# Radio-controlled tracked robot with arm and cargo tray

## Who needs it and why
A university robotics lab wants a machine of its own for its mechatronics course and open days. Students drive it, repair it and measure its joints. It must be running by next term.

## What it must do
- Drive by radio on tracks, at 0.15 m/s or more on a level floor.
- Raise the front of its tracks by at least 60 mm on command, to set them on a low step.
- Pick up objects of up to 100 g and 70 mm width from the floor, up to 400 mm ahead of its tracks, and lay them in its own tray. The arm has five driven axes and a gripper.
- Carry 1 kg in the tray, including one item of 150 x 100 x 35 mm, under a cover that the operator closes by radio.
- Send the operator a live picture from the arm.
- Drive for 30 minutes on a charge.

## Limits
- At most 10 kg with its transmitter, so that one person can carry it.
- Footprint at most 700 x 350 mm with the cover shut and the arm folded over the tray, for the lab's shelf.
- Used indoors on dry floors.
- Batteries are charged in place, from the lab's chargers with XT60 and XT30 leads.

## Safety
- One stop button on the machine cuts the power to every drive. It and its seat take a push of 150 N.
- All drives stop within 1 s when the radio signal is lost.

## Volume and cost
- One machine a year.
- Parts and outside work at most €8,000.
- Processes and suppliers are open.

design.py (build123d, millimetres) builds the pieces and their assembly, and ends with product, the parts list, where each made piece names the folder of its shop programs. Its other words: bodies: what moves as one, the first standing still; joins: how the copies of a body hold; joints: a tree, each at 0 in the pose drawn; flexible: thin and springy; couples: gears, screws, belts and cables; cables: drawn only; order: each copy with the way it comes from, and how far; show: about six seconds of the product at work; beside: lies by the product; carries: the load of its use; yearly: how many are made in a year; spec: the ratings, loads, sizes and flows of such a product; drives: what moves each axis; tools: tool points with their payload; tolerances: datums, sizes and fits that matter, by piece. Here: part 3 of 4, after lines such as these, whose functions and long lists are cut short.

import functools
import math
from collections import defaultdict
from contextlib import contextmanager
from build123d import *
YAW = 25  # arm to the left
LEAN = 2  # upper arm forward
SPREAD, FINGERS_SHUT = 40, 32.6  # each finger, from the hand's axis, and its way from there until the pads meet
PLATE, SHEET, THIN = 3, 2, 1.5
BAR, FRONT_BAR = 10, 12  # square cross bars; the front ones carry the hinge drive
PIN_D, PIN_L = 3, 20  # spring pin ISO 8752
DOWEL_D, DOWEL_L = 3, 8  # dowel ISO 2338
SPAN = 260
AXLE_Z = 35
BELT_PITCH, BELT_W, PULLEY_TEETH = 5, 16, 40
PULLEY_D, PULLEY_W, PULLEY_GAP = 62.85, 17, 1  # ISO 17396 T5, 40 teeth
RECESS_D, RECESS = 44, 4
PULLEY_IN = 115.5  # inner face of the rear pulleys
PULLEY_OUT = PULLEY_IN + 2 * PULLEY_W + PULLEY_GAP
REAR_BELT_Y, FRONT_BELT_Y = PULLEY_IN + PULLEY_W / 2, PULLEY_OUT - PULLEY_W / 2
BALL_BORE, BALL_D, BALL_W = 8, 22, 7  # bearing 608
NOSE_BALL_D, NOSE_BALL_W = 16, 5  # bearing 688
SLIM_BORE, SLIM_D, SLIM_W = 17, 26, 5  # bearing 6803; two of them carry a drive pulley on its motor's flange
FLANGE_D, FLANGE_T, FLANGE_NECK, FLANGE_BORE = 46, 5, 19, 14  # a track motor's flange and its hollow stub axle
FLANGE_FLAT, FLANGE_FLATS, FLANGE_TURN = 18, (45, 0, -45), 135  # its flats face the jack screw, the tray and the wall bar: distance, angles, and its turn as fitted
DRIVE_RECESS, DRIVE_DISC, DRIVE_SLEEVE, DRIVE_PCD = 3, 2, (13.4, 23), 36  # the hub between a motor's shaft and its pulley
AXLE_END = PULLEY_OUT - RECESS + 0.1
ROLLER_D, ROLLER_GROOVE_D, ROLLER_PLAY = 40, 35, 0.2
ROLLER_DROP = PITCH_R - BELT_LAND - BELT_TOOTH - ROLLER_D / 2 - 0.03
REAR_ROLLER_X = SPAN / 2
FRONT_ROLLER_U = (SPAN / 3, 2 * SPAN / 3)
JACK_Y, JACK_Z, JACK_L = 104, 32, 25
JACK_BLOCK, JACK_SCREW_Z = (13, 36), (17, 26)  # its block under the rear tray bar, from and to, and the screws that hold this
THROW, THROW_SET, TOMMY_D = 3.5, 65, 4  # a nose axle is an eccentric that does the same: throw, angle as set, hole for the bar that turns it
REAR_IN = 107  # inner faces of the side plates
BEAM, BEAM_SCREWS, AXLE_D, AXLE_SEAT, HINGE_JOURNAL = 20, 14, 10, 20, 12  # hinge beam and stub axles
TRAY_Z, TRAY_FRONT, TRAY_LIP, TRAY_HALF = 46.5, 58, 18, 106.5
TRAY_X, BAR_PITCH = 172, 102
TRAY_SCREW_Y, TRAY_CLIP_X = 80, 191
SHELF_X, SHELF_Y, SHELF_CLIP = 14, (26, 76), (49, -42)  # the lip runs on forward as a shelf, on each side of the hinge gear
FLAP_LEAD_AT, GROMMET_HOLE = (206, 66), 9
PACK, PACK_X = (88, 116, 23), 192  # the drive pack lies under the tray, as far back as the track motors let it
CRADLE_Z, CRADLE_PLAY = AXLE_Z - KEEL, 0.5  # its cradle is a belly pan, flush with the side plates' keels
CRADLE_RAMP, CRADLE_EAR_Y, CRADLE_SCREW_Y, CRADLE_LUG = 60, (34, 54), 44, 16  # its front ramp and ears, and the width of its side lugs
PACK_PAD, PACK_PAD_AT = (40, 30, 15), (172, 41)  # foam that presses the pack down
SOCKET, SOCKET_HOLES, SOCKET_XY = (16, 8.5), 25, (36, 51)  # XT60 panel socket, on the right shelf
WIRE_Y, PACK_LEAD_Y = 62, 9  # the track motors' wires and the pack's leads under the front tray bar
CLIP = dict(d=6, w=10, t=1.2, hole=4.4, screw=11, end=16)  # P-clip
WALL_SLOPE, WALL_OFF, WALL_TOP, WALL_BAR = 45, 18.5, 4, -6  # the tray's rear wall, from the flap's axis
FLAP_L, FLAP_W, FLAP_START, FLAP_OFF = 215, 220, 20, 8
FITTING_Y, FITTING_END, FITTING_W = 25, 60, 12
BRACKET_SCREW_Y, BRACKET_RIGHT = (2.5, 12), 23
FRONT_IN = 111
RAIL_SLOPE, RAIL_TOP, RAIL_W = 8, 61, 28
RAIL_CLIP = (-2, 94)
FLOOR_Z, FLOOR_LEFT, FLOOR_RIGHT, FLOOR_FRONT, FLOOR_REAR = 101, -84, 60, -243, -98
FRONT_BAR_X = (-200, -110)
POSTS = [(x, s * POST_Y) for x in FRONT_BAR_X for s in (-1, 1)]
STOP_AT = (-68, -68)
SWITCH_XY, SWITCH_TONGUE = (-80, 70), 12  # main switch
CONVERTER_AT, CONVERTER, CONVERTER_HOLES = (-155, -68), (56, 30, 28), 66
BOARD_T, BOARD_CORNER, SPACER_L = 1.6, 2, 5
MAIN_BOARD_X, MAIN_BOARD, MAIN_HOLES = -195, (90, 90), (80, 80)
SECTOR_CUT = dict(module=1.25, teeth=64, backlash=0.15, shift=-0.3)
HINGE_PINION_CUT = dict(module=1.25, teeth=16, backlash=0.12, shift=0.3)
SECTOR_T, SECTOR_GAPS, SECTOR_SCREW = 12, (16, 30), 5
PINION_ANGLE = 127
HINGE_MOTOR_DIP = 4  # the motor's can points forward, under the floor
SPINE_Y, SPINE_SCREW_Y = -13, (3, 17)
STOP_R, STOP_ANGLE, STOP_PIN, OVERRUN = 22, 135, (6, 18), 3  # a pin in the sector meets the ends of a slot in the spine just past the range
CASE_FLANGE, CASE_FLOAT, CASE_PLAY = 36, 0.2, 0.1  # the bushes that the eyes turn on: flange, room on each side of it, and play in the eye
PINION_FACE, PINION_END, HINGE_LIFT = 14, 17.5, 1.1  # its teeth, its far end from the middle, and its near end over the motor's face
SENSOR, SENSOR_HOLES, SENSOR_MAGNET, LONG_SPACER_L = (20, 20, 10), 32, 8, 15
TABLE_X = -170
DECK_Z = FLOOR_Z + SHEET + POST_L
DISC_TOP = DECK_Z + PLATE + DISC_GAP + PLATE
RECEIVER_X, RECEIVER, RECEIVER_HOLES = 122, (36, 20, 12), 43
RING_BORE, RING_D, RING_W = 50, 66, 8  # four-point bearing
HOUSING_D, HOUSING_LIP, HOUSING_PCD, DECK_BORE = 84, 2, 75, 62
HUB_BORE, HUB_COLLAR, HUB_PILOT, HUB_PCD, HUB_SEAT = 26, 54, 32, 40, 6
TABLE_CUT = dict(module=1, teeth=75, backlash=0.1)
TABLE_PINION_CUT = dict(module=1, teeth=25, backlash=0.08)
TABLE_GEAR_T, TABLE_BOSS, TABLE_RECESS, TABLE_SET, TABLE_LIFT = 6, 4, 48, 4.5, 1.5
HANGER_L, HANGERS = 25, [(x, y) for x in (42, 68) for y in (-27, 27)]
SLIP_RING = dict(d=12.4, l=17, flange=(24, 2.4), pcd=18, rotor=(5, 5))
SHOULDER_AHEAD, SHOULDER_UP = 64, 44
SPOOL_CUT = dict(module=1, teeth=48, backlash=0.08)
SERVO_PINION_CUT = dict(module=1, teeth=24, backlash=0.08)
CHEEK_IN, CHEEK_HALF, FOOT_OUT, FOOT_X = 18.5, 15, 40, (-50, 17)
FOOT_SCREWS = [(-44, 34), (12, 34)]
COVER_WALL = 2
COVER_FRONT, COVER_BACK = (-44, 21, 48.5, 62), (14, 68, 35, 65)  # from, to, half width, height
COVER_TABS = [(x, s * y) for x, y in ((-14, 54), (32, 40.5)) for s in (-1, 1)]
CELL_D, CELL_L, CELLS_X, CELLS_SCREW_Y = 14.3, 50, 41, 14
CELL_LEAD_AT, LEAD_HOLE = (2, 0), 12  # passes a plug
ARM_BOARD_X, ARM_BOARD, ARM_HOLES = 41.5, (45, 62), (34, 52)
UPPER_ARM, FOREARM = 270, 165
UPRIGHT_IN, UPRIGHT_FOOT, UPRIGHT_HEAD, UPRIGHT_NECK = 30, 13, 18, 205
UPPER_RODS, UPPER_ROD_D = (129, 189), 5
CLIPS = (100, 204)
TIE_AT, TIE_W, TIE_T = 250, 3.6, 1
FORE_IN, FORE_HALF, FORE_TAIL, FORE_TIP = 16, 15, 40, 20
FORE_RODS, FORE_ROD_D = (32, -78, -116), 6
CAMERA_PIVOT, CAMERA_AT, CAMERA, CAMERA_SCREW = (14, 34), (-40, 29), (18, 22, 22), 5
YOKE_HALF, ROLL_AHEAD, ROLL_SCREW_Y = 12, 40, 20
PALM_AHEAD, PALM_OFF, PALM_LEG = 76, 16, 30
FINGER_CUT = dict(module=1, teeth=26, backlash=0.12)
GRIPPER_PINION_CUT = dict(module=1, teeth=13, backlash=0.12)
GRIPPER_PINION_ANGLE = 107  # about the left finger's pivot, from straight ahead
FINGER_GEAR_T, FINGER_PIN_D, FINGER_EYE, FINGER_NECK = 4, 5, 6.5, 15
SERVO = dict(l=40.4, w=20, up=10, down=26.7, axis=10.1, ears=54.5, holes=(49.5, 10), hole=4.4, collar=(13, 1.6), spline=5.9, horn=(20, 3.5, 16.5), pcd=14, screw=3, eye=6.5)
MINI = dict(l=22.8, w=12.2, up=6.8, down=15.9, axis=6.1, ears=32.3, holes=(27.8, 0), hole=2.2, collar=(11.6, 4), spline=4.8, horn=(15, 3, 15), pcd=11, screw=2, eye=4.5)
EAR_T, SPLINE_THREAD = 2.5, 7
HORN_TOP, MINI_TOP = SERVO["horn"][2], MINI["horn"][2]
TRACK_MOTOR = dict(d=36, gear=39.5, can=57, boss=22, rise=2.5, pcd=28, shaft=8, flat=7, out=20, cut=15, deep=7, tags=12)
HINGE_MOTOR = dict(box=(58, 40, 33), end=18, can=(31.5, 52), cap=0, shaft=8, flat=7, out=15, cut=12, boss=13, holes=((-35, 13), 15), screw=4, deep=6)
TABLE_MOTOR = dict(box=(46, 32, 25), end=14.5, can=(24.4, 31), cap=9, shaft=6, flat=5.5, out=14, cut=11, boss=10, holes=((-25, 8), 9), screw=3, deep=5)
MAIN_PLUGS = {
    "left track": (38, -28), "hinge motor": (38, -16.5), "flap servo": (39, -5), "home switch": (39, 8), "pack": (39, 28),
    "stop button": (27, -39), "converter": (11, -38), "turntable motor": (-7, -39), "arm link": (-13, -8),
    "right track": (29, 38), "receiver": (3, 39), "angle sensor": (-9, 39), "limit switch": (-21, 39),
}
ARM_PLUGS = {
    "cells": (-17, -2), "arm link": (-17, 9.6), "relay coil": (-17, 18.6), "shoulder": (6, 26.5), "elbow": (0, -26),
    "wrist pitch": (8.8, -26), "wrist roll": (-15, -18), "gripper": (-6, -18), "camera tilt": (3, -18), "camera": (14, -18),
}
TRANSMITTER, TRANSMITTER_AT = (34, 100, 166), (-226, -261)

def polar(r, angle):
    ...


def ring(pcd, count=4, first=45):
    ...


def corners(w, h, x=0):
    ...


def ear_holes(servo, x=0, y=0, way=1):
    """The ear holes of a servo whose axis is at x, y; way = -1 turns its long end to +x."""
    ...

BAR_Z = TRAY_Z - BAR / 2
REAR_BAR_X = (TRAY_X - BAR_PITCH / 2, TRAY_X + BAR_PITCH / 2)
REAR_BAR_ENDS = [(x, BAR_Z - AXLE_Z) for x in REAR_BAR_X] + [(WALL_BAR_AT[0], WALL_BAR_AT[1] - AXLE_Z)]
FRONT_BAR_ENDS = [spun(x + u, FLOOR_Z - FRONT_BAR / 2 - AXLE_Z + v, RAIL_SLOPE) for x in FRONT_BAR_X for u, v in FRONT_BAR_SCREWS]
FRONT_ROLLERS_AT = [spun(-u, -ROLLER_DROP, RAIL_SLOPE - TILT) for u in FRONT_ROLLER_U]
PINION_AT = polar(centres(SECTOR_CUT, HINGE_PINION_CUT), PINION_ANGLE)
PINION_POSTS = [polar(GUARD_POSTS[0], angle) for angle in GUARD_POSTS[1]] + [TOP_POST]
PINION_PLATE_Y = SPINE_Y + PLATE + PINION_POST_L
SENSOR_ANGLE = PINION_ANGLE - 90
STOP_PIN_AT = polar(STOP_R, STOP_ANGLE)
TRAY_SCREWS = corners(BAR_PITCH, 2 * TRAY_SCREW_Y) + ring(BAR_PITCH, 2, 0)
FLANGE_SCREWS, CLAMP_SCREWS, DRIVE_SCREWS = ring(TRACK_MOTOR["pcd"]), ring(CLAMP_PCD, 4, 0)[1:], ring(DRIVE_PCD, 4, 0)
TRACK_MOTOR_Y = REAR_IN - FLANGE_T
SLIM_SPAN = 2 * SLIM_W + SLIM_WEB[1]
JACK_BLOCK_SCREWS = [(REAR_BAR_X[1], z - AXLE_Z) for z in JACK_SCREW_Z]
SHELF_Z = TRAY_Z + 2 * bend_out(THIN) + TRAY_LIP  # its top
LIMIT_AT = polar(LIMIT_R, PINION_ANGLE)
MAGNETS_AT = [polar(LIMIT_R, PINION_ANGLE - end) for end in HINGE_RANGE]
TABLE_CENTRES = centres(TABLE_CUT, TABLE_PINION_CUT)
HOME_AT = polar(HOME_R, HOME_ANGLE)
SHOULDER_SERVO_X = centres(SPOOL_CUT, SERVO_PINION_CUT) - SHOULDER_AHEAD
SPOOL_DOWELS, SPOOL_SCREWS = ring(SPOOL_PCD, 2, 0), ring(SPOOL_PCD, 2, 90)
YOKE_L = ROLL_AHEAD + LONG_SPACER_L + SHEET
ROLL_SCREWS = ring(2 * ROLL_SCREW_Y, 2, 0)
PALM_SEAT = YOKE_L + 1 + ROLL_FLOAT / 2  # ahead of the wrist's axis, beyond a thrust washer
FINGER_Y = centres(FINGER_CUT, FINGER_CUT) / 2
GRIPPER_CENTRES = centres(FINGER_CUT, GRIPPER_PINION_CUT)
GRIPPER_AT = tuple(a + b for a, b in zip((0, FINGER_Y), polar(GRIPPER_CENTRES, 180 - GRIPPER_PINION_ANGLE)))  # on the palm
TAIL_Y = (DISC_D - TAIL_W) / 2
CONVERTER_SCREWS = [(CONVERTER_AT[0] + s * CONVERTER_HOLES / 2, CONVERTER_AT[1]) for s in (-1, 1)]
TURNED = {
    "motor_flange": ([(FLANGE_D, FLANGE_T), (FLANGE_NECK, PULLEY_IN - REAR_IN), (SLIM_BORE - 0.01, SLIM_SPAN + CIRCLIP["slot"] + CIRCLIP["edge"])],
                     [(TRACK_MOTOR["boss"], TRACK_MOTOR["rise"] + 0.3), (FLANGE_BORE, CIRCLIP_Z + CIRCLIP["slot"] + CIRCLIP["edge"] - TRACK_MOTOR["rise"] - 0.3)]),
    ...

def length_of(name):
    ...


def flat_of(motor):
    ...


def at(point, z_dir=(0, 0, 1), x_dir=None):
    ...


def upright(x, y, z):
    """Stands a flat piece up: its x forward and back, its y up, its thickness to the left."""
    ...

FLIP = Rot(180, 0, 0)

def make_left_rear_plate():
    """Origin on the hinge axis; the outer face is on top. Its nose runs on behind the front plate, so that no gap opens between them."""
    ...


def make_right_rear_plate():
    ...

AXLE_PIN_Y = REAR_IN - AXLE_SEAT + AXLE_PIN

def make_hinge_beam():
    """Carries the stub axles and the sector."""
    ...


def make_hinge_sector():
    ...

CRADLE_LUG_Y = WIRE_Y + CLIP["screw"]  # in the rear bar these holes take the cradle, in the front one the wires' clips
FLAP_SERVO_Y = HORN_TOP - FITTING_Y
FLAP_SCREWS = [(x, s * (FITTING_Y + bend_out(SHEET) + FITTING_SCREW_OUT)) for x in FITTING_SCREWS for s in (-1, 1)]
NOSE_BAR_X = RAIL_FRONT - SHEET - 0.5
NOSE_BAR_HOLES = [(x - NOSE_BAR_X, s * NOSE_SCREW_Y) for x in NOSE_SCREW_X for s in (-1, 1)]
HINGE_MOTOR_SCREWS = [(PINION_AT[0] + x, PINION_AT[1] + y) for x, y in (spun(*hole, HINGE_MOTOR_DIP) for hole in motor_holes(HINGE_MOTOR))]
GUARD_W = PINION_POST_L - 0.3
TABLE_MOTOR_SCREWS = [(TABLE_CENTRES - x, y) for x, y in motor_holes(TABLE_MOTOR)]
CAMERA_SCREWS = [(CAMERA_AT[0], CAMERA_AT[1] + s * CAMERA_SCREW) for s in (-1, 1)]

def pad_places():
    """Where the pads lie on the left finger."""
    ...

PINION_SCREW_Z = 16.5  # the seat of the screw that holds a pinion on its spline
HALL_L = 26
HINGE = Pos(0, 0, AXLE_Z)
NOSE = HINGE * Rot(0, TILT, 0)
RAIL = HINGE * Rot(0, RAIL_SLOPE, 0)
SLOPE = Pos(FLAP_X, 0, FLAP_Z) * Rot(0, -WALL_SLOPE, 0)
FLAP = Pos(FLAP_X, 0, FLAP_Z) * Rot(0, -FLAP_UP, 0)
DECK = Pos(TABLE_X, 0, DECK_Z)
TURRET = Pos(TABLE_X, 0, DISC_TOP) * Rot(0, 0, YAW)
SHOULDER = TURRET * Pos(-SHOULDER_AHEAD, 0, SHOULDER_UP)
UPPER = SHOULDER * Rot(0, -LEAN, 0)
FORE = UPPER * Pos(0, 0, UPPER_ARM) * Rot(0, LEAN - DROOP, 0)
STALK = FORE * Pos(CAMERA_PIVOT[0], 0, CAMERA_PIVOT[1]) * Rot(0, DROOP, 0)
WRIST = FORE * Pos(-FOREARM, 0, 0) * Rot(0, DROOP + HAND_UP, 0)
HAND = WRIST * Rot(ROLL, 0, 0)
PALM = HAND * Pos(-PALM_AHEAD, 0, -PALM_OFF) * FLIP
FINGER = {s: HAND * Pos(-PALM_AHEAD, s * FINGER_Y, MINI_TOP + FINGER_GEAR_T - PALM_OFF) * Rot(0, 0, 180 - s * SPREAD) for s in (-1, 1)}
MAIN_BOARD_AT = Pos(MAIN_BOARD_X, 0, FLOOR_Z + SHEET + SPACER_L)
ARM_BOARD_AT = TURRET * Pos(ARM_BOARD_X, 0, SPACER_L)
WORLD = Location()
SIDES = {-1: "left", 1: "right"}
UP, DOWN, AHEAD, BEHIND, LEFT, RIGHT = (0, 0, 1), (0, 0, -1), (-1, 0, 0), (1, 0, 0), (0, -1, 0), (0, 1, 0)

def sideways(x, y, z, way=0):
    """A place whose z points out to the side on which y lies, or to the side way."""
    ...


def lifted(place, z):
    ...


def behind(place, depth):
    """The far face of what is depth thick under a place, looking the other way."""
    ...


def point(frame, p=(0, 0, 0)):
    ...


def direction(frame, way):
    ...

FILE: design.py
def mesh_angle(bearing, wheel, pinion):
    """How far a pinion is turned to mesh with a wheel that has a tooth at 0 and sees it at this bearing."""
    return bearing + 180 + (180 + bearing * wheel["teeth"]) / pinion["teeth"]


# ---------------------------------------------------------------- places, in the order of assembly

PLACES, BODIES, JOINS, GROUPS, STEPS = defaultdict(list), defaultdict(list, rear=[]), [], [], [[]]


def enter(name, body, place):
    """Enters one more copy of a piece, and gives its name."""
    PLACES[name].append(place)
    BODIES[body].append(f"{name}-{len(PLACES[name])}")
    return BODIES[body][-1]


def bring(copies, frame, way=UP, travel=40):
    STEPS[-1].append({"put": list(copies), "from": direction(frame, way), "travel": travel})


def fit(name, body, place, way=UP, travel=40, spots=((0, 0),)):
    """Puts a copy on each spot of a place, from the way given in that place; gives the last one's name."""
    copies = [enter(name, body, place * Pos(x, y)) for x, y in spots]
    bring(copies, place, way, travel)
    return copies[-1]


def fit_unit(*parts, way=UP, travel=40):
    """The parts of one bought unit, each as (name, body, place), go in together."""
    copies = [enter(*part) for part in parts]
    bring(copies, parts[0][2], way, travel)
    return copies


@contextmanager
def aside(name, frame=WORLD, way=UP, travel=60):
    """What is fitted within is built aside and then put on as one."""
    STEPS.append([])
    yield
    GROUPS.append({"group": name, "steps": STEPS.pop()})
    bring(["@" + name], frame, way, travel)


def screw(size, body, face, spots=((0, 0),), kind="Screw"):
    """Each one that has no lock nut goes in with medium thread-locker, which is not listed as a join."""
    fit(f"{kind} {size}", body, face, UP, int(size.split("x")[1]) + 3, spots)


def bolt(size, body, face, grip, spots, kind="Screw"):
    """Screws with lock nuts, through what is grip thick."""
    screw(size, body, face, spots, kind)
    fit(f"Lock nut {size[:2]}", body, behind(face, grip), UP, int(size.split("x")[1]) - grip + 1, [(x, -y) for x, y in spots])


WASHER_T = {"M3": 0.5, "M4": 0.8}


def washer_screw(size, body, face, spots=((0, 0),)):
    fit(f"Washer {size[:2]}", body, face, UP, 8, spots)
    screw(size, body, lifted(face, WASHER_T[size[:2]]), spots)


def set_screw(size, body, shaft, z, seat):
    """Along +x of a shaft, with its tip on the seat."""
    screw(size, body, shaft * at((seat + int(size.split("x")[1]), 0, z), (1, 0, 0)), kind="Set screw")


def retain(body, end, size="M4x8"):
    """A large washer and a screw on the end of an axle."""
    fit("Large washer M4", body, end, UP, 8)
    screw(size, body, lifted(end, 1))


def ball_bearing(name, into, wheel, link, place, way):
    outer, _ = fit_unit((f"{name} outer ring", wheel, place), (f"{name} inner ring", link, place), way=way, travel=15)
    JOINS.append([outer, into, "press"])


def pivot(sleeve, body, seat):
    """A sleeve that is screwed against a plate, to run in the next link's bush."""
    fit(sleeve, body, seat, UP, 22)
    washer_screw("M3x20" if sleeve == "Arm sleeve" else "M3x10", body, lifted(seat, length_of(sleeve.lower().replace(" ", "_"))))


def horn_screws(body, face, t, servo=SERVO):
    """Four screws hold a plate t thick on a horn; a fifth, through the plate's eye, holds the horn on its spline."""
    size, kind = ("M3x6", "Screw") if servo is SERVO else ("M2x5", "Cap screw")
    screw(size, body, face, ring(servo["pcd"]), kind)
    screw(size, body, lifted(face, -t), kind=kind)


def pressed(name, body, place, into, way=UP, travel=8):
    JOINS.append([fit(name, body, place, way, travel), into, "press"])


def cross_pin(body, place, *through):
    """A spring pin along z of the place, through a hub and its shaft."""
    pin = fit("Spring pin", body, place, UP, PULLEY_D / 2 + PIN_L)
    JOINS.extend([pin, copy, "press"] for copy in through)


def p_clip(body, place, t):
    """Bolted under a sheet t thick."""
    fit("P-clip", body, place, UP, 10)
    legs = place * Pos(CLIP["screw"], 0, 2 * CLIP["t"])
    screw("M3x12" if t > SHEET else "M3x10", body, behind(legs, 2 * CLIP["t"] + t))
    fit("Washer M3", body, legs, UP, 10)
    fit("Lock nut M3", body, lifted(legs, WASHER_T["M3"]), UP, 10)


def glued(name, body, place, on, way=UP):
    JOINS.append([fit(name, body, place, way, 6), on, "glue"])


def hall_switch(face, reach):
    """It is held by a nut on each side of a plate whose near face lies reach behind its own."""
    fit("Hall switch", "front", face, DOWN, 30)
    fit("Thin nut M8", "front", lifted(face, -reach), UP, reach + 3)
    fit("Thin nut M8", "front", behind(face, reach + PLATE), UP, HALL_L - reach)


SOCKET_AT = at((*SOCKET_XY, SHELF_Z), UP, RIGHT)

def fit_tray():
    tray = fit("Tray", "rear", Pos(TRAY_X, 0, TRAY_Z))
    fit("Tray grommet", "rear", Pos(*FLAP_LEAD_AT, TRAY_Z), UP, 6)
    fit("Tray bar", "rear", Pos(0, 0, BAR_Z), DOWN, 20, [(x, 0) for x in REAR_BAR_X])
    screw("M3x8", "rear", Pos(TRAY_X, 0, TRAY_Z + THIN), TRAY_SCREWS)
    wall = lifted(SLOPE, -WALL_OFF)
    fit("Wall bar", "rear", wall * Pos(WALL_BAR, 0, -THIN - BAR / 2), DOWN, 20)
    screw("M3x8", "rear", wall, [(WALL_BAR, s * TRAY_SCREW_Y) for s in SIDES])
    p_clip("rear", at((TRAY_CLIP_X, CLIP["screw"], TRAY_Z), DOWN, LEFT), THIN)
    p_clip("rear", at((SHELF_CLIP[0] - CLIP["screw"], SHELF_CLIP[1], SHELF_Z - THIN), DOWN, BEHIND), THIN)
    fit("Pack socket", "rear", SOCKET_AT, UP, 20)
    bolt("M3x10", "rear", lifted(SOCKET_AT, SHEET), SHEET + THIN, ring(SOCKET_HOLES, 2, 0))
    for s in SIDES:
        glued("Pack pad", "rear", Pos(PACK_PAD_AT[0], s * PACK_PAD_AT[1], TRAY_Z) * FLIP, tray)
    for y in (-WIRE_Y, PACK_LEAD_Y, WIRE_Y):
        clip = at((REAR_BAR_X[0], y, TRAY_Z - BAR), DOWN, (0, y, 0))
        fit("P-clip", "rear", clip, UP, 10)
        washer_screw("M4x8", "rear", clip * Pos(CLIP["screw"], 0, 2 * CLIP["t"]))
    with aside("flap bracket", SLOPE, UP, 30):
        bracket = fit("Flap bracket", "rear", wall)
        pressed("Clinch nut M3", "rear", SLOPE * upright(0, BRACKET_RIGHT - SHEET, 0), bracket)
    screw("M3x10", "rear", lifted(wall, SHEET), [(WALL_BAR, y) for y in BRACKET_SCREW_Y])
    seat = upright(0, FLAP_SERVO_Y, 0)
    fit_unit(("Servo", "rear", SLOPE * seat), ("Servo horn", "flap", FLAP * seat))
    bolt("M3x10", "rear", lifted(SLOPE * seat, EAR_T), EAR_T + SHEET, ear_holes(SERVO))
    fit("Left flap fitting", "flap", FLAP * upright(0, -FITTING_Y, 0), UP, 15)
    horn_screws("flap", FLAP * upright(0, -FITTING_Y - SHEET, 0), SHEET)
    with aside("right flap fitting", WORLD, RIGHT, 15):
        fitting = fit("Right flap fitting", "flap", FLAP * upright(0, FITTING_Y, 0))
        pressed("Pivot bush", "flap", FLAP * sideways(0, FITTING_Y + SHEET, 0), fitting)
    pivot("Flap sleeve", "rear", SLOPE * sideways(0, BRACKET_RIGHT, 0))
    fit("Flap", "flap", lifted(FLAP, -FLAP_OFF - PLATE), BEHIND, 50)
    bolt("M3x10", "flap", behind(FLAP, FLAP_OFF + PLATE), SHEET + PLATE, FLAP_SCREWS)


CRADLE_AT = Pos(PACK_X, 0, CRADLE_Z)


def fit_pack():
    """The pack is charged in place, at its plug on the shelf; it comes down with its cradle."""
    with aside("cradle", WORLD, DOWN, 40):
        fit("Pack cradle", "rear", CRADLE_AT)
        fit("Drive pack", "rear", lifted(CRADLE_AT, THIN), UP, 30)
    screw("M4x8", "rear", behind(Pos(0, 0, TRAY_Z), BAR + THIN), [(x, s * y) for x, y in zip(REAR_BAR_X, (CRADLE_SCREW_Y, CRADLE_LUG_Y)) for s in SIDES])


def rear_face(s, y):
    """The rear side plates' own x and y, but with y down on the right, on a face that lies y out from the middle."""
    return HINGE * sideways(0, s * y, 0)


def on_side(s, spots):
    """Spots of a side plate, as they lie in a place that looks out to the side s."""
    return [(x, -s * y) for x, y in spots]


def track_shaft(s, y):
    return rear_face(s, y) * Pos(SPAN, 0)


def fit_rear_side(s):
    side, inner, outer = SIDES[s], rear_face(s, REAR_IN), rear_face(s, REAR_IN + PLATE)
    with aside(f"{side} rear side", inner, UP, 130):
        fit(f"{side.title()} rear plate", "rear", HINGE * upright(0, s * REAR_IN, 0))
        flange = track_shaft(s, TRACK_MOTOR_Y) * Rot(0, 0, -s * FLANGE_TURN)
        with aside(f"{side} track motor", flange, DOWN, 30):
            # The two motors stand a quarter turn apart, so that their terminals pass each other
            fit_unit(("Track motor", "rear", flange * Rot(0, 0, 45)), ("Track motor shaft", f"{side} drive pulley", track_shaft(s, TRACK_MOTOR_Y)))
            fit("Motor flange", "rear", flange, UP, 25)
            screw("M3x10", "rear", lifted(flange, FLANGE_T), FLANGE_SCREWS, "Sunk screw")
        washer_screw("M4x8", "rear", lifted(flange, FLANGE_T + PLATE), CLAMP_SCREWS)
        fit("Jack block", "rear", at((REAR_BAR_X[1], s * (REAR_IN - BAR / 2), sum(JACK_BLOCK) / 2), (0, s, 0), (-s, 0, 0)), DOWN, 15)
        screw("M3x10", "rear", outer, on_side(s, JACK_BLOCK_SCREWS), "Sunk screw")
        axle = outer * Pos(REAR_ROLLER_X, s * ROLLER_DROP)
        fit("Rear roller axle", "rear", axle, UP, 10)
        screw("M4x8", "rear", behind(axle, PLATE))
    screw("M3x10", "rear", outer, corners(BEAM_SCREWS, BEAM_SCREWS), "Sunk screw")


def fit_rear():
    fit("Hinge beam", "rear", HINGE)
    with aside("sector", WORLD, AHEAD, 25):
        sector = fit("Hinge sector", "rear", HINGE * upright(0, SECTOR_T / 2, 0))
        for x, z in MAGNETS_AT:
            glued("Magnet", "rear", HINGE * upright(x, SECTOR_T / 2, z), sector, DOWN)
        pressed("Stop pin", "rear", HINGE * upright(STOP_PIN_AT[0], SPINE_Y + 0.5 + STOP_PIN[1], STOP_PIN_AT[1]), sector, UP, 14)
    screw("M4x30", "rear", HINGE * at((BEAM / 2, 0, 0), BEHIND, UP), [(s * SECTOR_SCREW, 0) for s in SIDES], "Cap screw")
    fit_gear_case()
    fit_rear_side(-1)
    with aside("tray", WORLD, UP, 70):
        fit_tray()
    screw("M4x12", "rear", rear_face(-1, REAR_IN + PLATE), on_side(-1, REAR_BAR_ENDS))
    fit_rear_side(1)
    screw("M4x12", "rear", rear_face(1, REAR_IN + PLATE), on_side(1, REAR_BAR_ENDS))
    fit_pack()


HINGE_MOTOR_AT = HINGE * at((PINION_AT[0], SPINE_Y, PINION_AT[1]), RIGHT, BEHIND) * Rot(0, 0, -HINGE_MOTOR_DIP)
HINGE_SHAFT = HINGE * upright(PINION_AT[0], SPINE_Y, PINION_AT[1]) * Rot(0, 0, mesh_angle(PINION_ANGLE, SECTOR_CUT, HINGE_PINION_CUT)) * FLIP
SENSOR_AT = HINGE * upright(PINION_AT[0], PINION_PLATE_Y + PLATE + LONG_SPACER_L + SHEET, PINION_AT[1]) * Rot(0, 0, SENSOR_ANGLE)
SENSE_GAP = 1.5  # between a Hall switch and its magnet
LIMIT_FACE = HINGE * upright(LIMIT_AT[0], SECTOR_T / 2 + SENSE_GAP, LIMIT_AT[1])


def fit_hinge_drive():
    web = HINGE * upright(0, SPINE_Y + PLATE, 0)
    spine = fit("Spine", "front", web)
    pressed("Pinion bush", "front", web * Pos(*PINION_AT) * FLIP, spine)
    hub = lifted(HINGE_SHAFT, HINGE_LIFT)
    with aside("hinge pinion", hub, UP, 10):
        pinion = fit("Hinge pinion", "hinge pinion", hub)
        glued("Sensor magnet", "hinge pinion", lifted(hub, length_of("hinge_pinion") - 1.5), pinion)
    # The pinion centres the motor, whose screws are locked after it
    fit_unit(("Hinge motor", "front", HINGE_MOTOR_AT), ("Hinge motor shaft", "hinge pinion", HINGE_SHAFT), way=DOWN, travel=20)
    screw("M4x8", "front", web * FLIP, on_side(1, HINGE_MOTOR_SCREWS))
    fit("Standoff M4x20", "front", web * FLIP, UP, 10, on_side(1, PINION_POSTS))
    screw("M4x8", "front", lifted(web, PLATE), PINION_POSTS)
    fit("Gear guard", "front", lifted(web, -GUARD_W), DOWN, 35)


def fit_gear_case():
    """The bushes and both cheeks slide on over the beam's ends, before the side plates close them."""
    for s in SIDES:
        fit("Case bush", "rear", rear_face(s, SECTOR_T / 2 + CASE_FLOAT), UP, REAR_IN)
    with aside("hinge drive", WORLD, LEFT, REAR_IN + 30):
        fit_hinge_drive()
    bearer, ears = HINGE * upright(0, PINION_PLATE_Y + PLATE, 0), ring(SENSOR_HOLES, 2, 0)
    with aside("pinion plate", WORLD, RIGHT, REAR_IN):
        pressed("Pinion bush", "front", bearer * Pos(*PINION_AT, PLATE), fit("Pinion plate", "front", bearer))
        fit("Hall switch", "front", LIMIT_FACE, DOWN, 30)
        fit("Thin nut M8", "front", bearer * Pos(*LIMIT_AT) * FLIP, UP, HALL_L)
    screw("M4x8", "front", bearer * FLIP, on_side(1, PINION_POSTS))
    fit("Long spacer", "front", lifted(SENSOR_AT, SHEET), DOWN, 10, ears)
    fit("Angle sensor", "front", SENSOR_AT, DOWN, 15)
    screw("M3x20", "front", SENSOR_AT * FLIP, ears)


def fit_front_side(s):
    side, outer = SIDES[s], RAIL * sideways(0, s * (FRONT_IN + PLATE), 0)
    with aside(f"{side} front side", outer, UP, 45):
        plate = fit(f"{side.title()} front plate", "front", RAIL * upright(0, s * FRONT_IN, 0))
        pressed("Hinge bush", "front", lifted(outer, -PLATE - TURNED["hinge_bush"][0][0][1]), plate, DOWN)
        for x, y in on_side(s, FRONT_ROLLERS_AT):
            fit("Front roller axle", "front", outer * Pos(x, y), UP, 10)
            screw("M4x12", "front", behind(outer * Pos(x, y), PLATE))
        axle = NOSE * sideways(-SPAN, s * (FRONT_IN + PLATE), 0) * Rot(0, 0, -s * THROW_SET)
        fit("Nose axle", "front", axle, UP, 10)
        washer_screw("M4x10", "front", behind(axle * Pos(THROW, 0), PLATE))
        p_clip("front", RAIL * at((RAIL_CLIP[0], s * (RAIL_CLIP[1] - CLIP["screw"]), RAIL_TOP - PLATE), DOWN, (0, s, 0)), PLATE)
    screw("M3x10", "front", outer, on_side(s, FRONT_BAR_ENDS), "Sunk screw")


SWITCH_AT = Pos(*SWITCH_XY, FLOOR_Z)


def fit_front():
    top = Pos(0, 0, FLOOR_Z + SHEET)
    fit("Floor", "front", Pos(0, 0, FLOOR_Z))
    fit("Front bar", "front", Pos(0, 0, FLOOR_Z - FRONT_BAR / 2), DOWN, 20, [(x, 0) for x in FRONT_BAR_X])
    fit("Deck post", "front", top, UP, 10, POSTS)
    screw("M4x20", "front", behind(top, SHEET + FRONT_BAR), POSTS)
    holes = corners(*MAIN_HOLES, MAIN_BOARD_X)
    fit("Spacer", "front", top, UP, 10, holes)
    fit("Main board", "front", MAIN_BOARD_AT, UP, 80)
    bolt("M3x14", "front", lifted(top, SPACER_L + BOARD_T), SHEET + SPACER_L + BOARD_T, holes)
    fit("Converter", "front", top * Pos(*CONVERTER_AT), UP, 80)
    bolt("M3x10", "front", lifted(top, SHEET), 2 * SHEET, CONVERTER_SCREWS)
    stop = top * Pos(*STOP_AT)
    fit_unit(("Stop button", "front", stop), ("Stop button head", "front", stop))
    fit("Stop button nut", "front", behind(stop, SHEET), UP, 36)
    fit("Main switch", "front", SWITCH_AT, DOWN, 35)
    fit("Main switch nut", "front", lifted(SWITCH_AT, SHEET), UP, 30)
    for s in SIDES:
        fit_front_side(s)
    bar = RAIL * Pos(NOSE_BAR_X, 0, RAIL_TOP + SHEET)
    fit("Nose bar", "front", bar * FLIP, DOWN, 25)
    screw("M3x6", "front", bar, NOSE_BAR_HOLES)


ROLLERS = {}  # body: the link that carries it, and its place


def fit_track(s):
    side = SIDES[s]
    axle = fit("Hinge axle", "rear", rear_face(s, REAR_IN - AXLE_SEAT) * Rot(0, 0, 90), UP, 35)
    cross_pin("rear", HINGE * Pos(0, s * AXLE_PIN_Y, 0) * FLIP, "Hinge beam-1", axle)
    drive, wheel = track_shaft(s, PULLEY_IN), f"{side} drive pulley"
    with aside(wheel, drive, UP, 25):
        driver = fit("Drive pulley", wheel, drive)
        for z, way in ((0, DOWN), (SLIM_SPAN - SLIM_W, UP)):
            ball_bearing("Slim bearing", driver, wheel, "rear", lifted(drive, z), way)
    JOINS.append([fit("Circlip", "rear", lifted(drive, SLIM_SPAN), UP, 10), f"Motor flange-{1 if s < 0 else 2}", "snap"])
    for name, bearing, width, link, frame, x in (("double_pulley", "Bearing", BALL_W, "rear", HINGE, 0), ("nose_pulley", "Nose bearing", NOSE_BALL_W, "front", NOSE, -SPAN)):
        place, wheel = frame * sideways(x, s * (PULLEY_OUT - length_of(name)), 0), f"{side} {name.replace('_', ' ')}"
        with aside(wheel, place, UP, 40):
            pulley_ = fit(name.replace("_", " ").capitalize(), wheel, place)
            for z, way in ((0, DOWN), (length_of(name) - RECESS - width, UP)):
                ball_bearing(bearing, pulley_, wheel, link, lifted(place, z), way)
        retain(link, frame * sideways(x, s * AXLE_END, 0))
    rollers = [("rear", HINGE, REAR_ROLLER_X, REAR_BELT_Y, "M4x6")] + [("front", NOSE, -u, FRONT_BELT_Y, "M4x8") for u in FRONT_ROLLER_U]
    for k, (link, frame, x, y, size) in enumerate(rollers, 1):
        place = frame * sideways(x, s * (y - BELT_W / 2), -ROLLER_DROP)
        ROLLERS[f"{side} roller {k}"] = link, place
        fit("Roller", f"{side} roller {k}", place, UP, 25)
        retain(link, lifted(place, BELT_W + ROLLER_PLAY), size)
    # With the motor slid in and the eccentric turned back a belt is 10 longer than its way, and its rib passes over the rims
    for link, place in (("rear", HINGE * upright(0, s * REAR_BELT_Y, 0)), ("front", NOSE * upright(-SPAN, s * FRONT_BELT_Y, 0))):
        fit("Track belt", link, place, (0, 0, -s), 45)
    screw(f"M4x{JACK_L}", "rear", at((SPAN - FLANGE_FLAT - JACK_L, s * JACK_Y, JACK_Z), AHEAD, UP), kind="Set screw")
    floor = lifted(drive, PULLEY_W - DRIVE_RECESS)
    fit("Drive hub", f"{side} drive pulley", lifted(floor, -DRIVE_SLEEVE[1]), UP, 30)
    screw("M3x6", f"{side} drive pulley", lifted(floor, DRIVE_DISC), DRIVE_SCREWS)


GEAR_Z = -RING_W - TABLE_BOSS - TABLE_GEAR_T  # from the deck's underside
MOTOR_PLATE = lifted(DECK, -HANGER_L - PLATE)
SLIP_RING_AT = lifted(MOTOR_PLATE, PLATE)
TABLE_MOTOR_AT = MOTOR_PLATE * Pos(TABLE_CENTRES, 0) * Rot(0, 0, 180)
TABLE_SHAFT = MOTOR_PLATE * Pos(TABLE_CENTRES, 0) * Rot(0, 0, YAW + mesh_angle(-YAW, TABLE_CUT, TABLE_PINION_CUT))
HOME_FACE = DECK * Pos(*HOME_AT, GEAR_Z - SENSE_GAP)
RECEIVER_AT = DECK * Pos(RECEIVER_X, TAIL_Y) * FLIP


def fit_deck():
    top, turned = lifted(DECK, PLATE), DECK * Rot(0, 0, YAW)
    fit("Bearing housing", "front", lifted(DECK, -RING_W - HOUSING_LIP))
    fit_unit(("Ring bearing outer ring", "front", lifted(DECK, -RING_W)), ("Ring bearing inner ring", "turret", lifted(DECK, -RING_W)), travel=15)
    pressed("Deck bush", "front", DECK * Pos(TABLE_CENTRES, 0) * FLIP, fit("Deck", "front", DECK, UP, 10))
    screw("M3x10", "front", top, ring(HOUSING_PCD, 6, 0))
    fit("Turntable hub", "turret", lifted(turned, -HUB_SEAT), UP, 15)
    with aside("turntable gear", WORLD, DOWN, 15):
        gear = fit("Turntable gear", "turret", lifted(turned, GEAR_Z))
        glued("Magnet", "turret", turned * Pos(*HOME_AT, GEAR_Z), gear, DOWN)
    screw("M3x14", "turret", behind(turned, -GEAR_Z - TABLE_GEAR_T), ring(HUB_PCD, 4, 0))
    fit("Standoff M3x25", "front", lifted(DECK, -HANGER_L), DOWN, 10, HANGERS)
    screw("M3x8", "front", top, HANGERS)
    with aside("turntable drive", WORLD, DOWN, 25):
        fit("Motor plate", "front", MOTOR_PLATE)
        fit("Slip ring", "front", SLIP_RING_AT, UP, 20)
        screw("M2x5", "front", lifted(SLIP_RING_AT, SLIP_RING["flange"][1]), ring(SLIP_RING["pcd"], 3, 0), "Cap screw")
        fit_unit(("Turntable motor", "front", TABLE_MOTOR_AT), ("Turntable motor shaft", "turntable pinion", TABLE_SHAFT), way=DOWN, travel=20)
        washer_screw("M3x8", "front", lifted(MOTOR_PLATE, PLATE), TABLE_MOTOR_SCREWS)
        pinion = lifted(TABLE_SHAFT, TABLE_LIFT)
        fit("Turntable pinion", "turntable pinion", pinion, UP, 20)
        set_screw("M3x5", "turntable pinion", pinion, TABLE_SET, flat_of(TABLE_MOTOR))
        hall_switch(HOME_FACE, GEAR_Z - SENSE_GAP + HANGER_L)
    screw("M3x8", "front", MOTOR_PLATE * FLIP, HANGERS)
    fit("Receiver", "front", RECEIVER_AT, UP, 10)
    screw("M3x6", "front", lifted(RECEIVER_AT, SHEET), [(s * RECEIVER_HOLES / 2, 0) for s in SIDES])


SHOULDER_SERVO = TURRET * at((SHOULDER_SERVO_X, CHEEK_IN, SHOULDER_UP), LEFT, AHEAD)
CELLS_AT = TURRET * Pos(CELLS_X, 0, COVER_BACK[3])


def fit_cheek(s):
    side = SIDES[s]
    with aside(f"{side} cheek", TURRET, (0, s, 0), 30):
        cheek = fit(f"{side.title()} cheek", "turret", TURRET * upright(0, s * CHEEK_IN, 0))
        pressed("Shoulder bush", "turret", SHOULDER * sideways(0, s * CHEEK_IN, 0, -s), cheek)
        if side == "right":
            pinion = TURRET * upright(SHOULDER_SERVO_X, CHEEK_IN, SHOULDER_UP) * Rot(0, 0, LEAN + mesh_angle(-LEAN, SPOOL_CUT, SERVO_PINION_CUT))
            fit_unit(("Shoulder servo", "turret", SHOULDER_SERVO), ("Servo pinion", "shoulder pinion", pinion), travel=30)
            screw("M3x6", "turret", lifted(SHOULDER_SERVO, EAR_T), ear_holes(SERVO))
            screw("M3x6", "shoulder pinion", lifted(pinion, PINION_SCREW_Z))
    screw("M3x6", "turret", lifted(TURRET, PLATE), [(x, s * y) for x, y in FOOT_SCREWS])


def fit_turret():
    fit("Disc", "turret", lifted(TURRET, -PLATE), UP, 10)
    screw("M3x10", "turret", TURRET, ring(HUB_PCD))
    fit_cheek(-1)
    with aside("spool", TURRET, RIGHT, 30):
        spool = fit("Shoulder spool", "upper arm", UPPER * upright(0, UPRIGHT_IN, 0))
        for s in SIDES:
            for x, y in SPOOL_DOWELS:
                pressed("Dowel", "upper arm", UPPER * sideways(x, s * (UPRIGHT_IN + PLATE - DOWEL_L), y), spool)
    fit_cheek(1)
    holes = corners(*ARM_HOLES)
    fit("Spacer", "turret", lifted(ARM_BOARD_AT, -SPACER_L), UP, 10, holes)
    fit("Arm board", "turret", ARM_BOARD_AT, UP, 60)
    screw("M3x10", "turret", lifted(ARM_BOARD_AT, BOARD_T), holes)
    with aside("housing", WORLD, UP, 75):
        fit("Housing", "turret", TURRET)
        fit_unit(("Cell frame", "turret", CELLS_AT), ("Cells", "turret", CELLS_AT), travel=10)
        screw("M3x6", "turret", behind(CELLS_AT, COVER_WALL), [(0, s * CELLS_SCREW_Y) for s in SIDES])
    screw("M3x6", "turret", lifted(TURRET, PLATE), COVER_TABS)


ARM_SEAT = upright(0, HORN_TOP - UPRIGHT_IN, 0)
ELBOW_SERVO = FORE * ARM_SEAT
WRIST_SERVO = FORE * Pos(-FOREARM, 0, 0) * ARM_SEAT * Rot(0, 0, 180)
CAMERA_SERVO = FORE * sideways(CAMERA_PIVOT[0], FORE_IN + SHEET, CAMERA_PIVOT[1])
STALK_Y = FORE_IN + SHEET + MINI_TOP
CAMERA_SEAT = STALK * upright(CAMERA_AT[0], STALK_Y, CAMERA_AT[1])
ROLL_SEAT = at((-ROLL_AHEAD, 0, 0), AHEAD, LEFT)
GRIPPER_SERVO = PALM * at((*GRIPPER_AT, 0), DOWN, BEHIND)


def mini_servo(body, seat, *output):
    """The nuts come in from the ears' ends, under the horn or pinion."""
    fit_unit(("Mini servo", body, seat), output, travel=20)
    screw("M2x8", body, behind(seat, SHEET), ear_holes(MINI), "Cap screw")
    for x, y in ear_holes(MINI):
        moves = ((UP, 4), ((x, 0, 0), 30))
        STEPS[-1].append({"put": [enter("Lock nut M2", body, seat * Pos(x, y, EAR_T))], "path": [[round(length * v, 3) for v in direction(seat, way)] for way, length in moves]})


def fit_forearm():
    left, right, rods = FORE * upright(0, -FORE_IN, 0), FORE * sideways(0, FORE_IN + SHEET, 0), [(x, 0) for x in FORE_RODS]
    fit("Left forearm plate", "forearm", left)
    for seat, link, frame in ((ELBOW_SERVO, "upper arm", UPPER * Pos(0, 0, UPPER_ARM)), (WRIST_SERVO, "wrist", WRIST)):
        fit_unit(("Servo", "forearm", seat), ("Servo horn", link, frame * ARM_SEAT), way=DOWN, travel=20)
        bolt("M3x10", "forearm", lifted(seat, EAR_T + SHEET), EAR_T + SHEET, ear_holes(SERVO))
    fit("Forearm rod", "forearm", left * FLIP, UP, 35, rods)
    screw("M3x8", "forearm", lifted(left, SHEET), rods)
    with aside("right forearm plate", FORE, RIGHT, 25):
        plate = fit("Right forearm plate", "forearm", right * FLIP)
        for x in (0, -FOREARM):
            pressed("Clinch nut M3", "forearm", behind(right * Pos(x, 0), SHEET), plate)
        mini_servo("forearm", CAMERA_SERVO, "Mini servo horn", "camera", STALK * sideways(0, FORE_IN + SHEET, 0))
    screw("M3x8", "forearm", right, rods)


def fit_camera():
    outer = STALK * sideways(0, STALK_Y + SHEET, 0)
    fit("Camera stalk", "camera", outer * FLIP, DOWN, 10)
    horn_screws("camera", outer, SHEET, MINI)
    fit("Camera", "camera", CAMERA_SEAT, UP, 10)
    screw("M2x5", "camera", outer, on_side(1, CAMERA_SCREWS), "Cap screw")


def mirror_place(place):
    """The place, on the other finger, of a piece that is symmetrical about its own z = 0."""
    plane = Plane(place)
    return at(*[(v.X, -v.Y, v.Z) for v in (plane.origin, -plane.z_dir, plane.x_dir)])


def fit_palm():
    bearing = GRIPPER_PINION_ANGLE - SPREAD
    pinion = FINGER[-1] * Pos(*polar(GRIPPER_CENTRES, bearing), -FINGER_GEAR_T - MINI_TOP) * Rot(0, 0, mesh_angle(bearing, FINGER_CUT, GRIPPER_PINION_CUT))
    fit("Palm", "hand", PALM)
    mini_servo("hand", GRIPPER_SERVO, "Gripper pinion", "gripper pinion", pinion)
    screw("M2x5", "gripper pinion", lifted(pinion, PINION_SCREW_Z), kind="Cap screw")


def fit_wrist():
    web, seat, horn = WRIST * at((SHEET - YOKE_L, 0, 0), BEHIND, RIGHT), WRIST * ROLL_SEAT, HAND * ROLL_SEAT
    yoke = fit("Wrist yoke", "wrist", lifted(web, -SHEET))
    pressed("Pivot bush", "wrist", WRIST * sideways(0, UPRIGHT_IN + SHEET, 0), yoke)
    pressed("Roll bush", "wrist", web, yoke)
    fit("Long spacer", "wrist", web, UP, 10, ROLL_SCREWS)
    with aside("roll drive", web, UP, 20):
        fit("Roll plate", "wrist", lifted(seat, -SHEET))
        mini_servo("wrist", seat * Rot(0, 0, -90), "Mini servo horn", "hand", horn)
        screw("M2x5", "hand", lifted(horn, MINI_TOP), kind="Cap screw")
        fit("Roll hub", "hand", lifted(horn, MINI_TOP - MINI["horn"][1]), UP, 10)
    washer_screw("M3x20", "wrist", behind(seat, SHEET), ROLL_SCREWS)
    fit("Thrust washer", "wrist", behind(web, SHEET), UP, 8)
    with aside("palm", PALM, AHEAD, 10):
        fit_palm()
    screw("M2x8", "hand", lifted(horn, PALM_SEAT - ROLL_AHEAD + SHEET), ring(MINI["pcd"]), "Cap screw")


def fit_fingers():
    for s, side in SIDES.items():
        body, pin = f"{side} finger", PALM * Pos(0, -s * FINGER_Y) * FLIP
        fit("Finger pin", "hand", pin, UP, 10)
        screw("M3x6", "hand", behind(pin, SHEET))
        fit("Finger gear", body, lifted(FINGER[s], -FINGER_GEAR_T) * Rot(0, 0, 0 if s < 0 else 90), UP, 10)
        with aside(body, FINGER[s], UP, 10):
            finger = fit(body.capitalize(), body, FINGER[s])
            for pad in pad_places():
                glued("Finger pad", body, FINGER[s] * (pad if s < 0 else mirror_place(pad)), finger, RIGHT)
        screw("M2x6", body, lifted(FINGER[s], PLATE), ring(MINI["pcd"], 2, 0), "Cap screw")
        fit("Small washer M3", "hand", lifted(pin, length_of("finger_pin")), UP, 8)
        screw("M3x6", "hand", lifted(pin, length_of("finger_pin") + WASHER_T["M3"]))

def fit_arm():
    left, right = UPPER * upright(0, -UPRIGHT_IN - PLATE, 0), UPPER * sideways(0, UPRIGHT_IN + PLATE, 0)
    rods = [(0, y) for y in UPPER_RODS]
    with aside("left upright", UPPER, LEFT, 15):
        left_bar = fit("Left upright", "upper arm", lifted(left, -PLATE))
        for y in CLIPS:
            glued("Cable clip", "upper arm", behind(left * Pos(0, y), PLATE), left_bar)
    screw("M3x10", "upper arm", left, SPOOL_SCREWS)
    fit("Upper arm rod", "upper arm", behind(left, PLATE), UP, 10, on_side(1, rods))
    screw("M3x10", "upper arm", left, rods)
    with aside("forearm", UPPER, RIGHT, 10):
        fit_forearm()
        with aside("hand", WRIST, AHEAD, 45):
            fit_wrist()
            fit_fingers()
        horn_screws("wrist", WRIST * upright(0, -UPRIGHT_IN - SHEET, 0), SHEET)
        pivot("Arm sleeve", "forearm", FORE * sideways(-FOREARM, FORE_IN + SHEET, 0))
    horn_screws("upper arm", left * Pos(0, UPPER_ARM), PLATE)
    with aside("right upright", UPPER, RIGHT, 15):
        bar = fit("Right upright", "upper arm", right * FLIP)
        pressed("Pivot bush", "upper arm", right * Pos(0, -UPPER_ARM), bar)
    screw("M3x10", "upper arm", right, SPOOL_SCREWS + on_side(1, rods))
    pivot("Arm sleeve", "forearm", FORE * sideways(0, FORE_IN + SHEET, 0))
    fit_camera()
    tie = enter("Cable tie", "upper arm", behind(left * Pos(0, TIE_AT), PLATE))
    STEPS[-1].append({"put": [tie], "in_place": "tied"})
    JOINS.append([tie, left_bar, "tie"])


def fit_robot():
    fit_rear()
    with aside("front", WORLD, UP, 90):
        fit_front()
    for s in SIDES:
        fit_track(s)
    # The spine is screwed on once the hinge axles are in, where its eye puts it
    screw("M4x12", "front", behind(Pos(0, 0, FLOOR_Z), FRONT_BAR + PLATE), [(x, -y) for x in FRONT_BAR_X for y in SPINE_SCREW_Y])
    with aside("deck", WORLD, UP, 70):
        fit_deck()
    screw("M4x12", "front", Pos(0, 0, DECK_Z + PLATE), POSTS)
    fit_turret()
    fit_arm()
    fit_unit(("Transmitter", "rear", Pos(*TRANSMITTER_AT)), ("Transmitter front", "rear", Pos(*TRANSMITTER_AT)), way=LEFT)


fit_robot()


def placed(piece, name):
    return [place * piece for place in PLACES[name]]


# ---------------------------------------------------------------- cables, for the most part

# Plugs, and the ties at the posts and rods, are left out; a servo's lead is drawn from the long end of its case, not the short one
WIRES, SERVO_LEAD = ((-1, "black"), (1, "red")), "#9a4a1c"


def run(body, frame, *points):
    """A stretch of cable that is tied to one body: straights between the points, with the corners rounded as far as they allow."""
    spots = [Vector(p) for p in points]
    legs = [b - a for a, b in zip(spots, spots[1:])]
    shares = [leg.length * (0.5 if 0 < k < len(legs) - 1 else 1) - 0.3 for k, leg in enumerate(legs)]
    marks = [(spots[0], legs[0])]
    for k in range(1, len(legs)):
        reach = min(shares[k - 1], shares[k])
        marks += [(spots[k] - legs[k - 1].normalized() * reach, legs[k - 1]), (spots[k] + legs[k].normalized() * reach, legs[k])]
    marks.append((spots[-1], legs[-1]))
    marks = [mark for mark, after in zip(marks, marks[1:]) if (after[0] - mark[0]).length > 1 or mark is marks[0]] + marks[-1:]
    return [[body, point(frame, tuple(spot)), direction(frame, tuple(way))] for spot, way in marks]


def cable(d, colour, *runs):
    return {"d": d, "finish": f"{colour} rubber", "through": [mark for marks in runs for mark in marks]}


def from_main(plug, height, *points, pin=(0, 0)):
    """Up from a plug of the main board to a height, and on."""
    x, y = MAIN_BOARD_X + MAIN_PLUGS[plug][0] + pin[0], MAIN_PLUGS[plug][1] + pin[1]
    return run("front", WORLD, (x, y, FLOOR_Z + SHEET + SPACER_L + BOARD_T), (x, y, height), *points)


def arm_plug(plug, height, pin=0):
    x, y = ARM_BOARD_X + ARM_PLUGS[plug][0], ARM_PLUGS[plug][1] + pin
    return (x, y, SPACER_L + BOARD_T), (x, y, height)


def to_sag(y):
    """From here a cable hangs free before the hinge beam, in a bend that the hinge's range opens and shuts."""
    return (-44, y, 112), (-46, y, 92)


def over_beam(y):
    return -13, y, 49


UNDER_BAR = TRAY_Z - BAR - CLIP["t"] - CLIP["d"] / 2  # the middle of a clip on the front tray bar


def pack_cables():
    """From the pack, up between the shelves, to its plug; from the socket over the hinge beam to the main board, red by way of the main switch."""
    (x, y), (sx, sy), cables = SOCKET_XY, SWITCH_XY, []
    tag, top = (sy - 3.15, FLOOR_Z - 25), SHELF_Z + 14
    for w, colour in WIRES:
        pole, lead, rise, over = y + 3.6 * w, PACK_LEAD_Y - 1.4 * w, SHELF_Y[0] - 4.5 - 1.4 * w, top + 11.5 + 1.2 * w
        cables.append(cable(2.6, colour, run("rear", WORLD, (PACK_X - PACK[0] / 2, lead, UNDER_BAR - 1), (96, lead, UNDER_BAR - 1), (70, rise, UNDER_BAR), (x - 1.5 * w, rise, UNDER_BAR), (x - 1.5 * w, rise, over), (x - 1.5 * w, pole, over), (x, pole, top))))
        front = run("front", WORLD, (sx + 9.5, *tag), (sx + 9.5, pole, tag[1]), (sx + 12, pole, 110), *to_sag(pole)) if w > 0 else from_main("pack", 127.5, (-128, 38, 126.5), (-80, 41, 121), *to_sag(pole), pin=(0, 2.5))
        cables.append(cable(2.6, colour, front, run("rear", WORLD, over_beam(pole), (x, pole, 45.5), (x, pole, SHELF_Z - 14))))
    return cables + [cable(2.6, "red", from_main("pack", 124.5, (-128, 35, 122), (sx - 10, 36, 116), (sx - 9.5, 50, tag[1]), (sx - 9.5, *tag), pin=(0, -2.5)))]


def track_cable(s, w, colour):
    """Under the rail and through its clip, in a bend that opens as the nose is lowered; then beside the cradle, and in under the motor to a terminal."""
    y, under, flank, end, r = s * (WIRE_Y + w), s * (RAIL_CLIP[1] - CLIP["screw"] + w), s * (WIRE_Y + 2.5 + w), s * 3, TRACK_MOTOR["tags"]
    x, low = PACK_X + PACK[0] / 2 + 6 + w, CRADLE_Z + 5
    rail = [point(RAIL, (u, under, RAIL_TOP - PLATE - CLIP["t"] - CLIP["d"] / 2)) for u in (-44, 42)]
    if s < 0:
        last = [(SPAN + w * r, end, low), (SPAN + w * r, end, AXLE_Z - 1.6)] if w > 0 else [(SPAN - r, end, AXLE_Z - 1.6)]
    else:
        last = [(SPAN - 1.6, end, AXLE_Z - r)] if w > 0 else [(x, end, AXLE_Z + r), (SPAN - 1.6, end, AXLE_Z + r)]
    return cable(1.8, colour,
                 from_main(f"{SIDES[s]} track", 128 + w, (-112, s * 41, 124 + w), (-84, s * 46 + w, 118), (-46, s * 50 + w, 118), *rail, (47, under, 57), pin=(0, 2 * w) if s < 0 else (2 * w, 0)),
                 run("rear", WORLD, (14, under, 41), (14, under, 22), (64, under, 22), (92, y, UNDER_BAR), (136, y, UNDER_BAR), (160, flank, 29), (222, flank, 29), (x, flank, low), (x, flank - s * 14, low),
                     (x, end + s * 14, low), (x, end, low), *last))


def chassis_cables():
    cables = pack_cables() + [track_cable(s, w, colour) for w, colour in WIRES for s in SIDES]
    tag_x, tag_y, can_z = HINGE_MOTOR["end"] - HINGE_MOTOR["box"][0] - HINGE_MOTOR["can"][1] - 5, HINGE_MOTOR["can"][0] / 3, -HINGE_MOTOR["box"][2] / 2
    for w, colour in WIRES:
        beside = [point(HINGE_MOTOR_AT, p) for p in ((-52 + 2 * w, -42, -26), (-52 + 2 * w, w - 12, -35), (tag_x + 16, w - 12, -35), (tag_x, w * tag_y, -35), (tag_x, w * tag_y, can_z - 1.4))]
        cables.append(cable(1.8, colour, from_main("hinge motor", 126 + w, (-134, -30 + w, 124 + w), *beside, pin=(0, 2 * w))))
    (hx, hy), (px, pz), (lx, lz) = HOME_AT, PINION_AT, LIMIT_AT
    ex, _, ez = point(TABLE_MOTOR_AT, (TABLE_MOTOR["end"] - TABLE_MOTOR["box"][0] - TABLE_MOTOR["can"][1] - TABLE_MOTOR["cap"], 0, -TABLE_MOTOR["box"][2] / 2))
    flap_end, sensor_y = SERVO["axis"] - SERVO["l"], point(SENSOR_AT)[1]
    clip_x, (clip_z, tray_z) = SHELF_CLIP[0] - CLIP["screw"], [z - CLIP["t"] - CLIP["d"] / 2 for z in (SHELF_Z - THIN, TRAY_Z)]
    rotor = point(SLIP_RING_AT, (0, 0, SLIP_RING["flange"][1] + SLIP_RING["rotor"][1]))[2] - DISC_TOP
    return cables + [
        cable(1.5, SERVO_LEAD, from_main("flap servo", 130, (-142, -22, 130), (-112, -34, 120), (-84, -41, 116), (-58, -46, 118), *to_sag(-58)),
              run("rear", WORLD, over_beam(-58), (clip_x, -58, clip_z), (clip_x, SHELF_CLIP[1], clip_z), (clip_x, -20, clip_z), (52, -20, UNDER_BAR), (96, PACK_LEAD_Y, UNDER_BAR + 1.6), (134, PACK_LEAD_Y, UNDER_BAR + 1.6),
                  (148, CLIP["screw"], tray_z), (TRAY_CLIP_X - 1, CLIP["screw"], tray_z), (FLAP_LEAD_AT[0], CLIP["screw"], tray_z), (FLAP_LEAD_AT[0], 50, 38), (*FLAP_LEAD_AT, 38), (*FLAP_LEAD_AT, 60), (FLAP_LEAD_AT[0] + 2, 50, 60),
                  point(SLOPE, (flap_end - 13, 14, 0)), point(SLOPE, (flap_end, 14, 0)))),
        cable(2.4, "black", from_main("stop button", 134, (-93, -24, 134), (-93, -24, 94), (-93, STOP_AT[1] + 4, 94), (-93, STOP_AT[1] + 4, 72), (STOP_AT[0] - 5.4, STOP_AT[1] + 4, 72))),
        cable(3, "black", from_main("converter", 144, (-170, CONVERTER_AT[1], 144), (-170, CONVERTER_AT[1], FLOOR_Z + SHEET + CONVERTER[2]))),
        cable(3, "black", from_main("turntable motor", 139, (-140, -26, 139), (ex + 18, -27, ez), (ex + 18, 0, ez), (ex, 0, ez))),
        cable(2, "black", from_main("receiver", 140, (-125, 42, 140), (-58, TAIL_Y, 140), (-58, TAIL_Y, DECK_Z - RECEIVER[2]))),
        cable(2, "black", from_main("angle sensor", 134, (-125, 39, 134), (-50, sensor_y + 7, 122), (px - 10, sensor_y + 9, 96), (px, sensor_y + 9, AXLE_Z + pz), (px, sensor_y, AXLE_Z + pz))),
        cable(2, "black", from_main("limit switch", 130, (-125, 45, 132), (-48, 42, 124), (-34, 43, 92), (lx, 43, AXLE_Z + lz), (lx, SECTOR_T / 2 + SENSE_GAP + HALL_L, AXLE_Z + lz))),
        cable(1.6, "black", from_main("home switch", 131, (TABLE_X + hx + 2, 0, 131), (TABLE_X + hx + 2, 0, 117), (TABLE_X + hx, hy, 117), point(HOME_FACE, (0, 0, -HALL_L)))),
        cable(1.5, "black", from_main("arm link", 124, (TABLE_X, 0, 124), point(SLIP_RING_AT, (0, 0, -SLIP_RING["l"])))),
        *[cable(1.5, "black", run("turret", TURRET, (0, y, rotor), (0, y, 26), *arm_plug(plug, 26)[::-1])) for plug, y in (("arm link", -1), ("relay coil", 1))],
    ]


def arm_cables():
    case_end, mini_end = SERVO["l"] - SERVO["axis"], MINI["l"] - MINI["axis"]
    cables, x, z = [], CELL_LEAD_AT[0], COVER_BACK[3] + 10
    for w, colour in WIRES:
        y = 2.5 * w
        cables.append(cable(2.6, colour, run("turret", TURRET, *arm_plug("cells", 38, y), (x, y, 38), (x, y, z), (CELLS_X - CELL_L / 2 - 2.5, y, z))))
    cables.append(cable(1.8, SERVO_LEAD, run("turret", TURRET, *arm_plug("shoulder", SHOULDER_UP), (12, 26, SHOULDER_UP), (12, 41, SHOULDER_UP), (SHOULDER_SERVO_X + case_end, 41, SHOULDER_UP))))

    def to_elbow(plug, k):
        """Six flat leads in two stacks of three: beside the left cheek, in a loop before the shoulder, and up inside the left upright."""
        y, z, x, face = -14.5 + 1.7 * (k % 3), 55 + 2.5 * (k // 3), 5.2 + 5.2 * (k // 3), 0.85 + 1.7 * (k % 3) - UPRIGHT_IN
        return (run("turret", TURRET, *arm_plug(plug, 46), (18, y, z), (-SHOULDER_AHEAD - 12, y, z + 1.5)),
                run("upper arm", UPPER, (x, face, 88), (x, face, TIE_AT + 6), (x + 13, face + 1, TIE_AT + 14)))

    def round_elbow(k, *points):
        r, y = 23 + 2.5 * (k // 3), -27 + 1.7 * (k % 3)
        return run("forearm", FORE, (2, y, r), (-16, y + 2, r), *points)

    def to_wrist(y):
        """Along the forearm, out over its right plate, and in a loop that crosses the wrist on its axis."""
        return (-44, y, 20), (-64, y, 6), (-92, y, 6), (-100, y + 2, 18 + y / 2), (-110, 48 - y, 18 + y / 2), (-126, 48 - y, -16), (-157, 48 - y, -16), (-FOREARM, 48 - y, 0)

    return cables + [
        cable(1.5, SERVO_LEAD, *to_elbow("elbow", 0), round_elbow(0, (-30, -8, 23), (-46, 9, 14), (-46, 9, 0), (-case_end, 9, 0))),
        cable(1.5, SERVO_LEAD, *to_elbow("wrist pitch", 1), round_elbow(1, (-44, 0, 20), (-64, 0, 6), (case_end - FOREARM, 0, 6))),
        cable(1.5, SERVO_LEAD, *to_elbow("wrist roll", 2), round_elbow(2, *to_wrist(8)), run("wrist", WRIST, (-9, 40, 11), (-15, 40, 30), (-28, 26, 32), (-28, 0, 30), (-28, 0, mini_end))),
        # This one hangs lengthwise under the roll bearing, close to its axis, and slants as the hand turns
        cable(1.5, "black", *to_elbow("gripper", 3), round_elbow(3, *to_wrist(5)), run("wrist", WRIST, (-9, 43, 11), (-17, 42, 24), (-26, 22, 22), (-26, 14, -6), (-23, 8, -20)),
              run("hand", HAND, (-92, 0, -30), (-97, -4, -21), (-100, -GRIPPER_AT[1], -26), (GRIPPER_AT[0] - PALM_AHEAD - mini_end, -GRIPPER_AT[1], -26))),
        cable(1.5, SERVO_LEAD, *to_elbow("camera tilt", 4), round_elbow(4, (-22, 5, CAMERA_PIVOT[1]), (CAMERA_PIVOT[0] - mini_end, 5, CAMERA_PIVOT[1]))),
        # One free loop, from the tie to the camera, serves both the elbow and the tilt
        cable(1.5, "black", *to_elbow("camera", 5), run("forearm", FORE, (48, -22, 6), (58, -12, 4)),
              run("camera", STALK, (-20, 22, 26), (CAMERA_AT[0] + CAMERA[0] / 2, 22, 26))),
    ]


if __name__ == "__main__":
    assembly = Compound(children=[
        *placed(make_left_rear_plate(), "Left rear plate"),  # Left rear plate
        *placed(make_right_rear_plate(), "Right rear plate"),  # Right rear plate
        *placed(make_hinge_beam(), "Hinge beam"),  # Hinge beam
        *placed(make_hinge_sector(), "Hinge sector"),  # Hinge sector
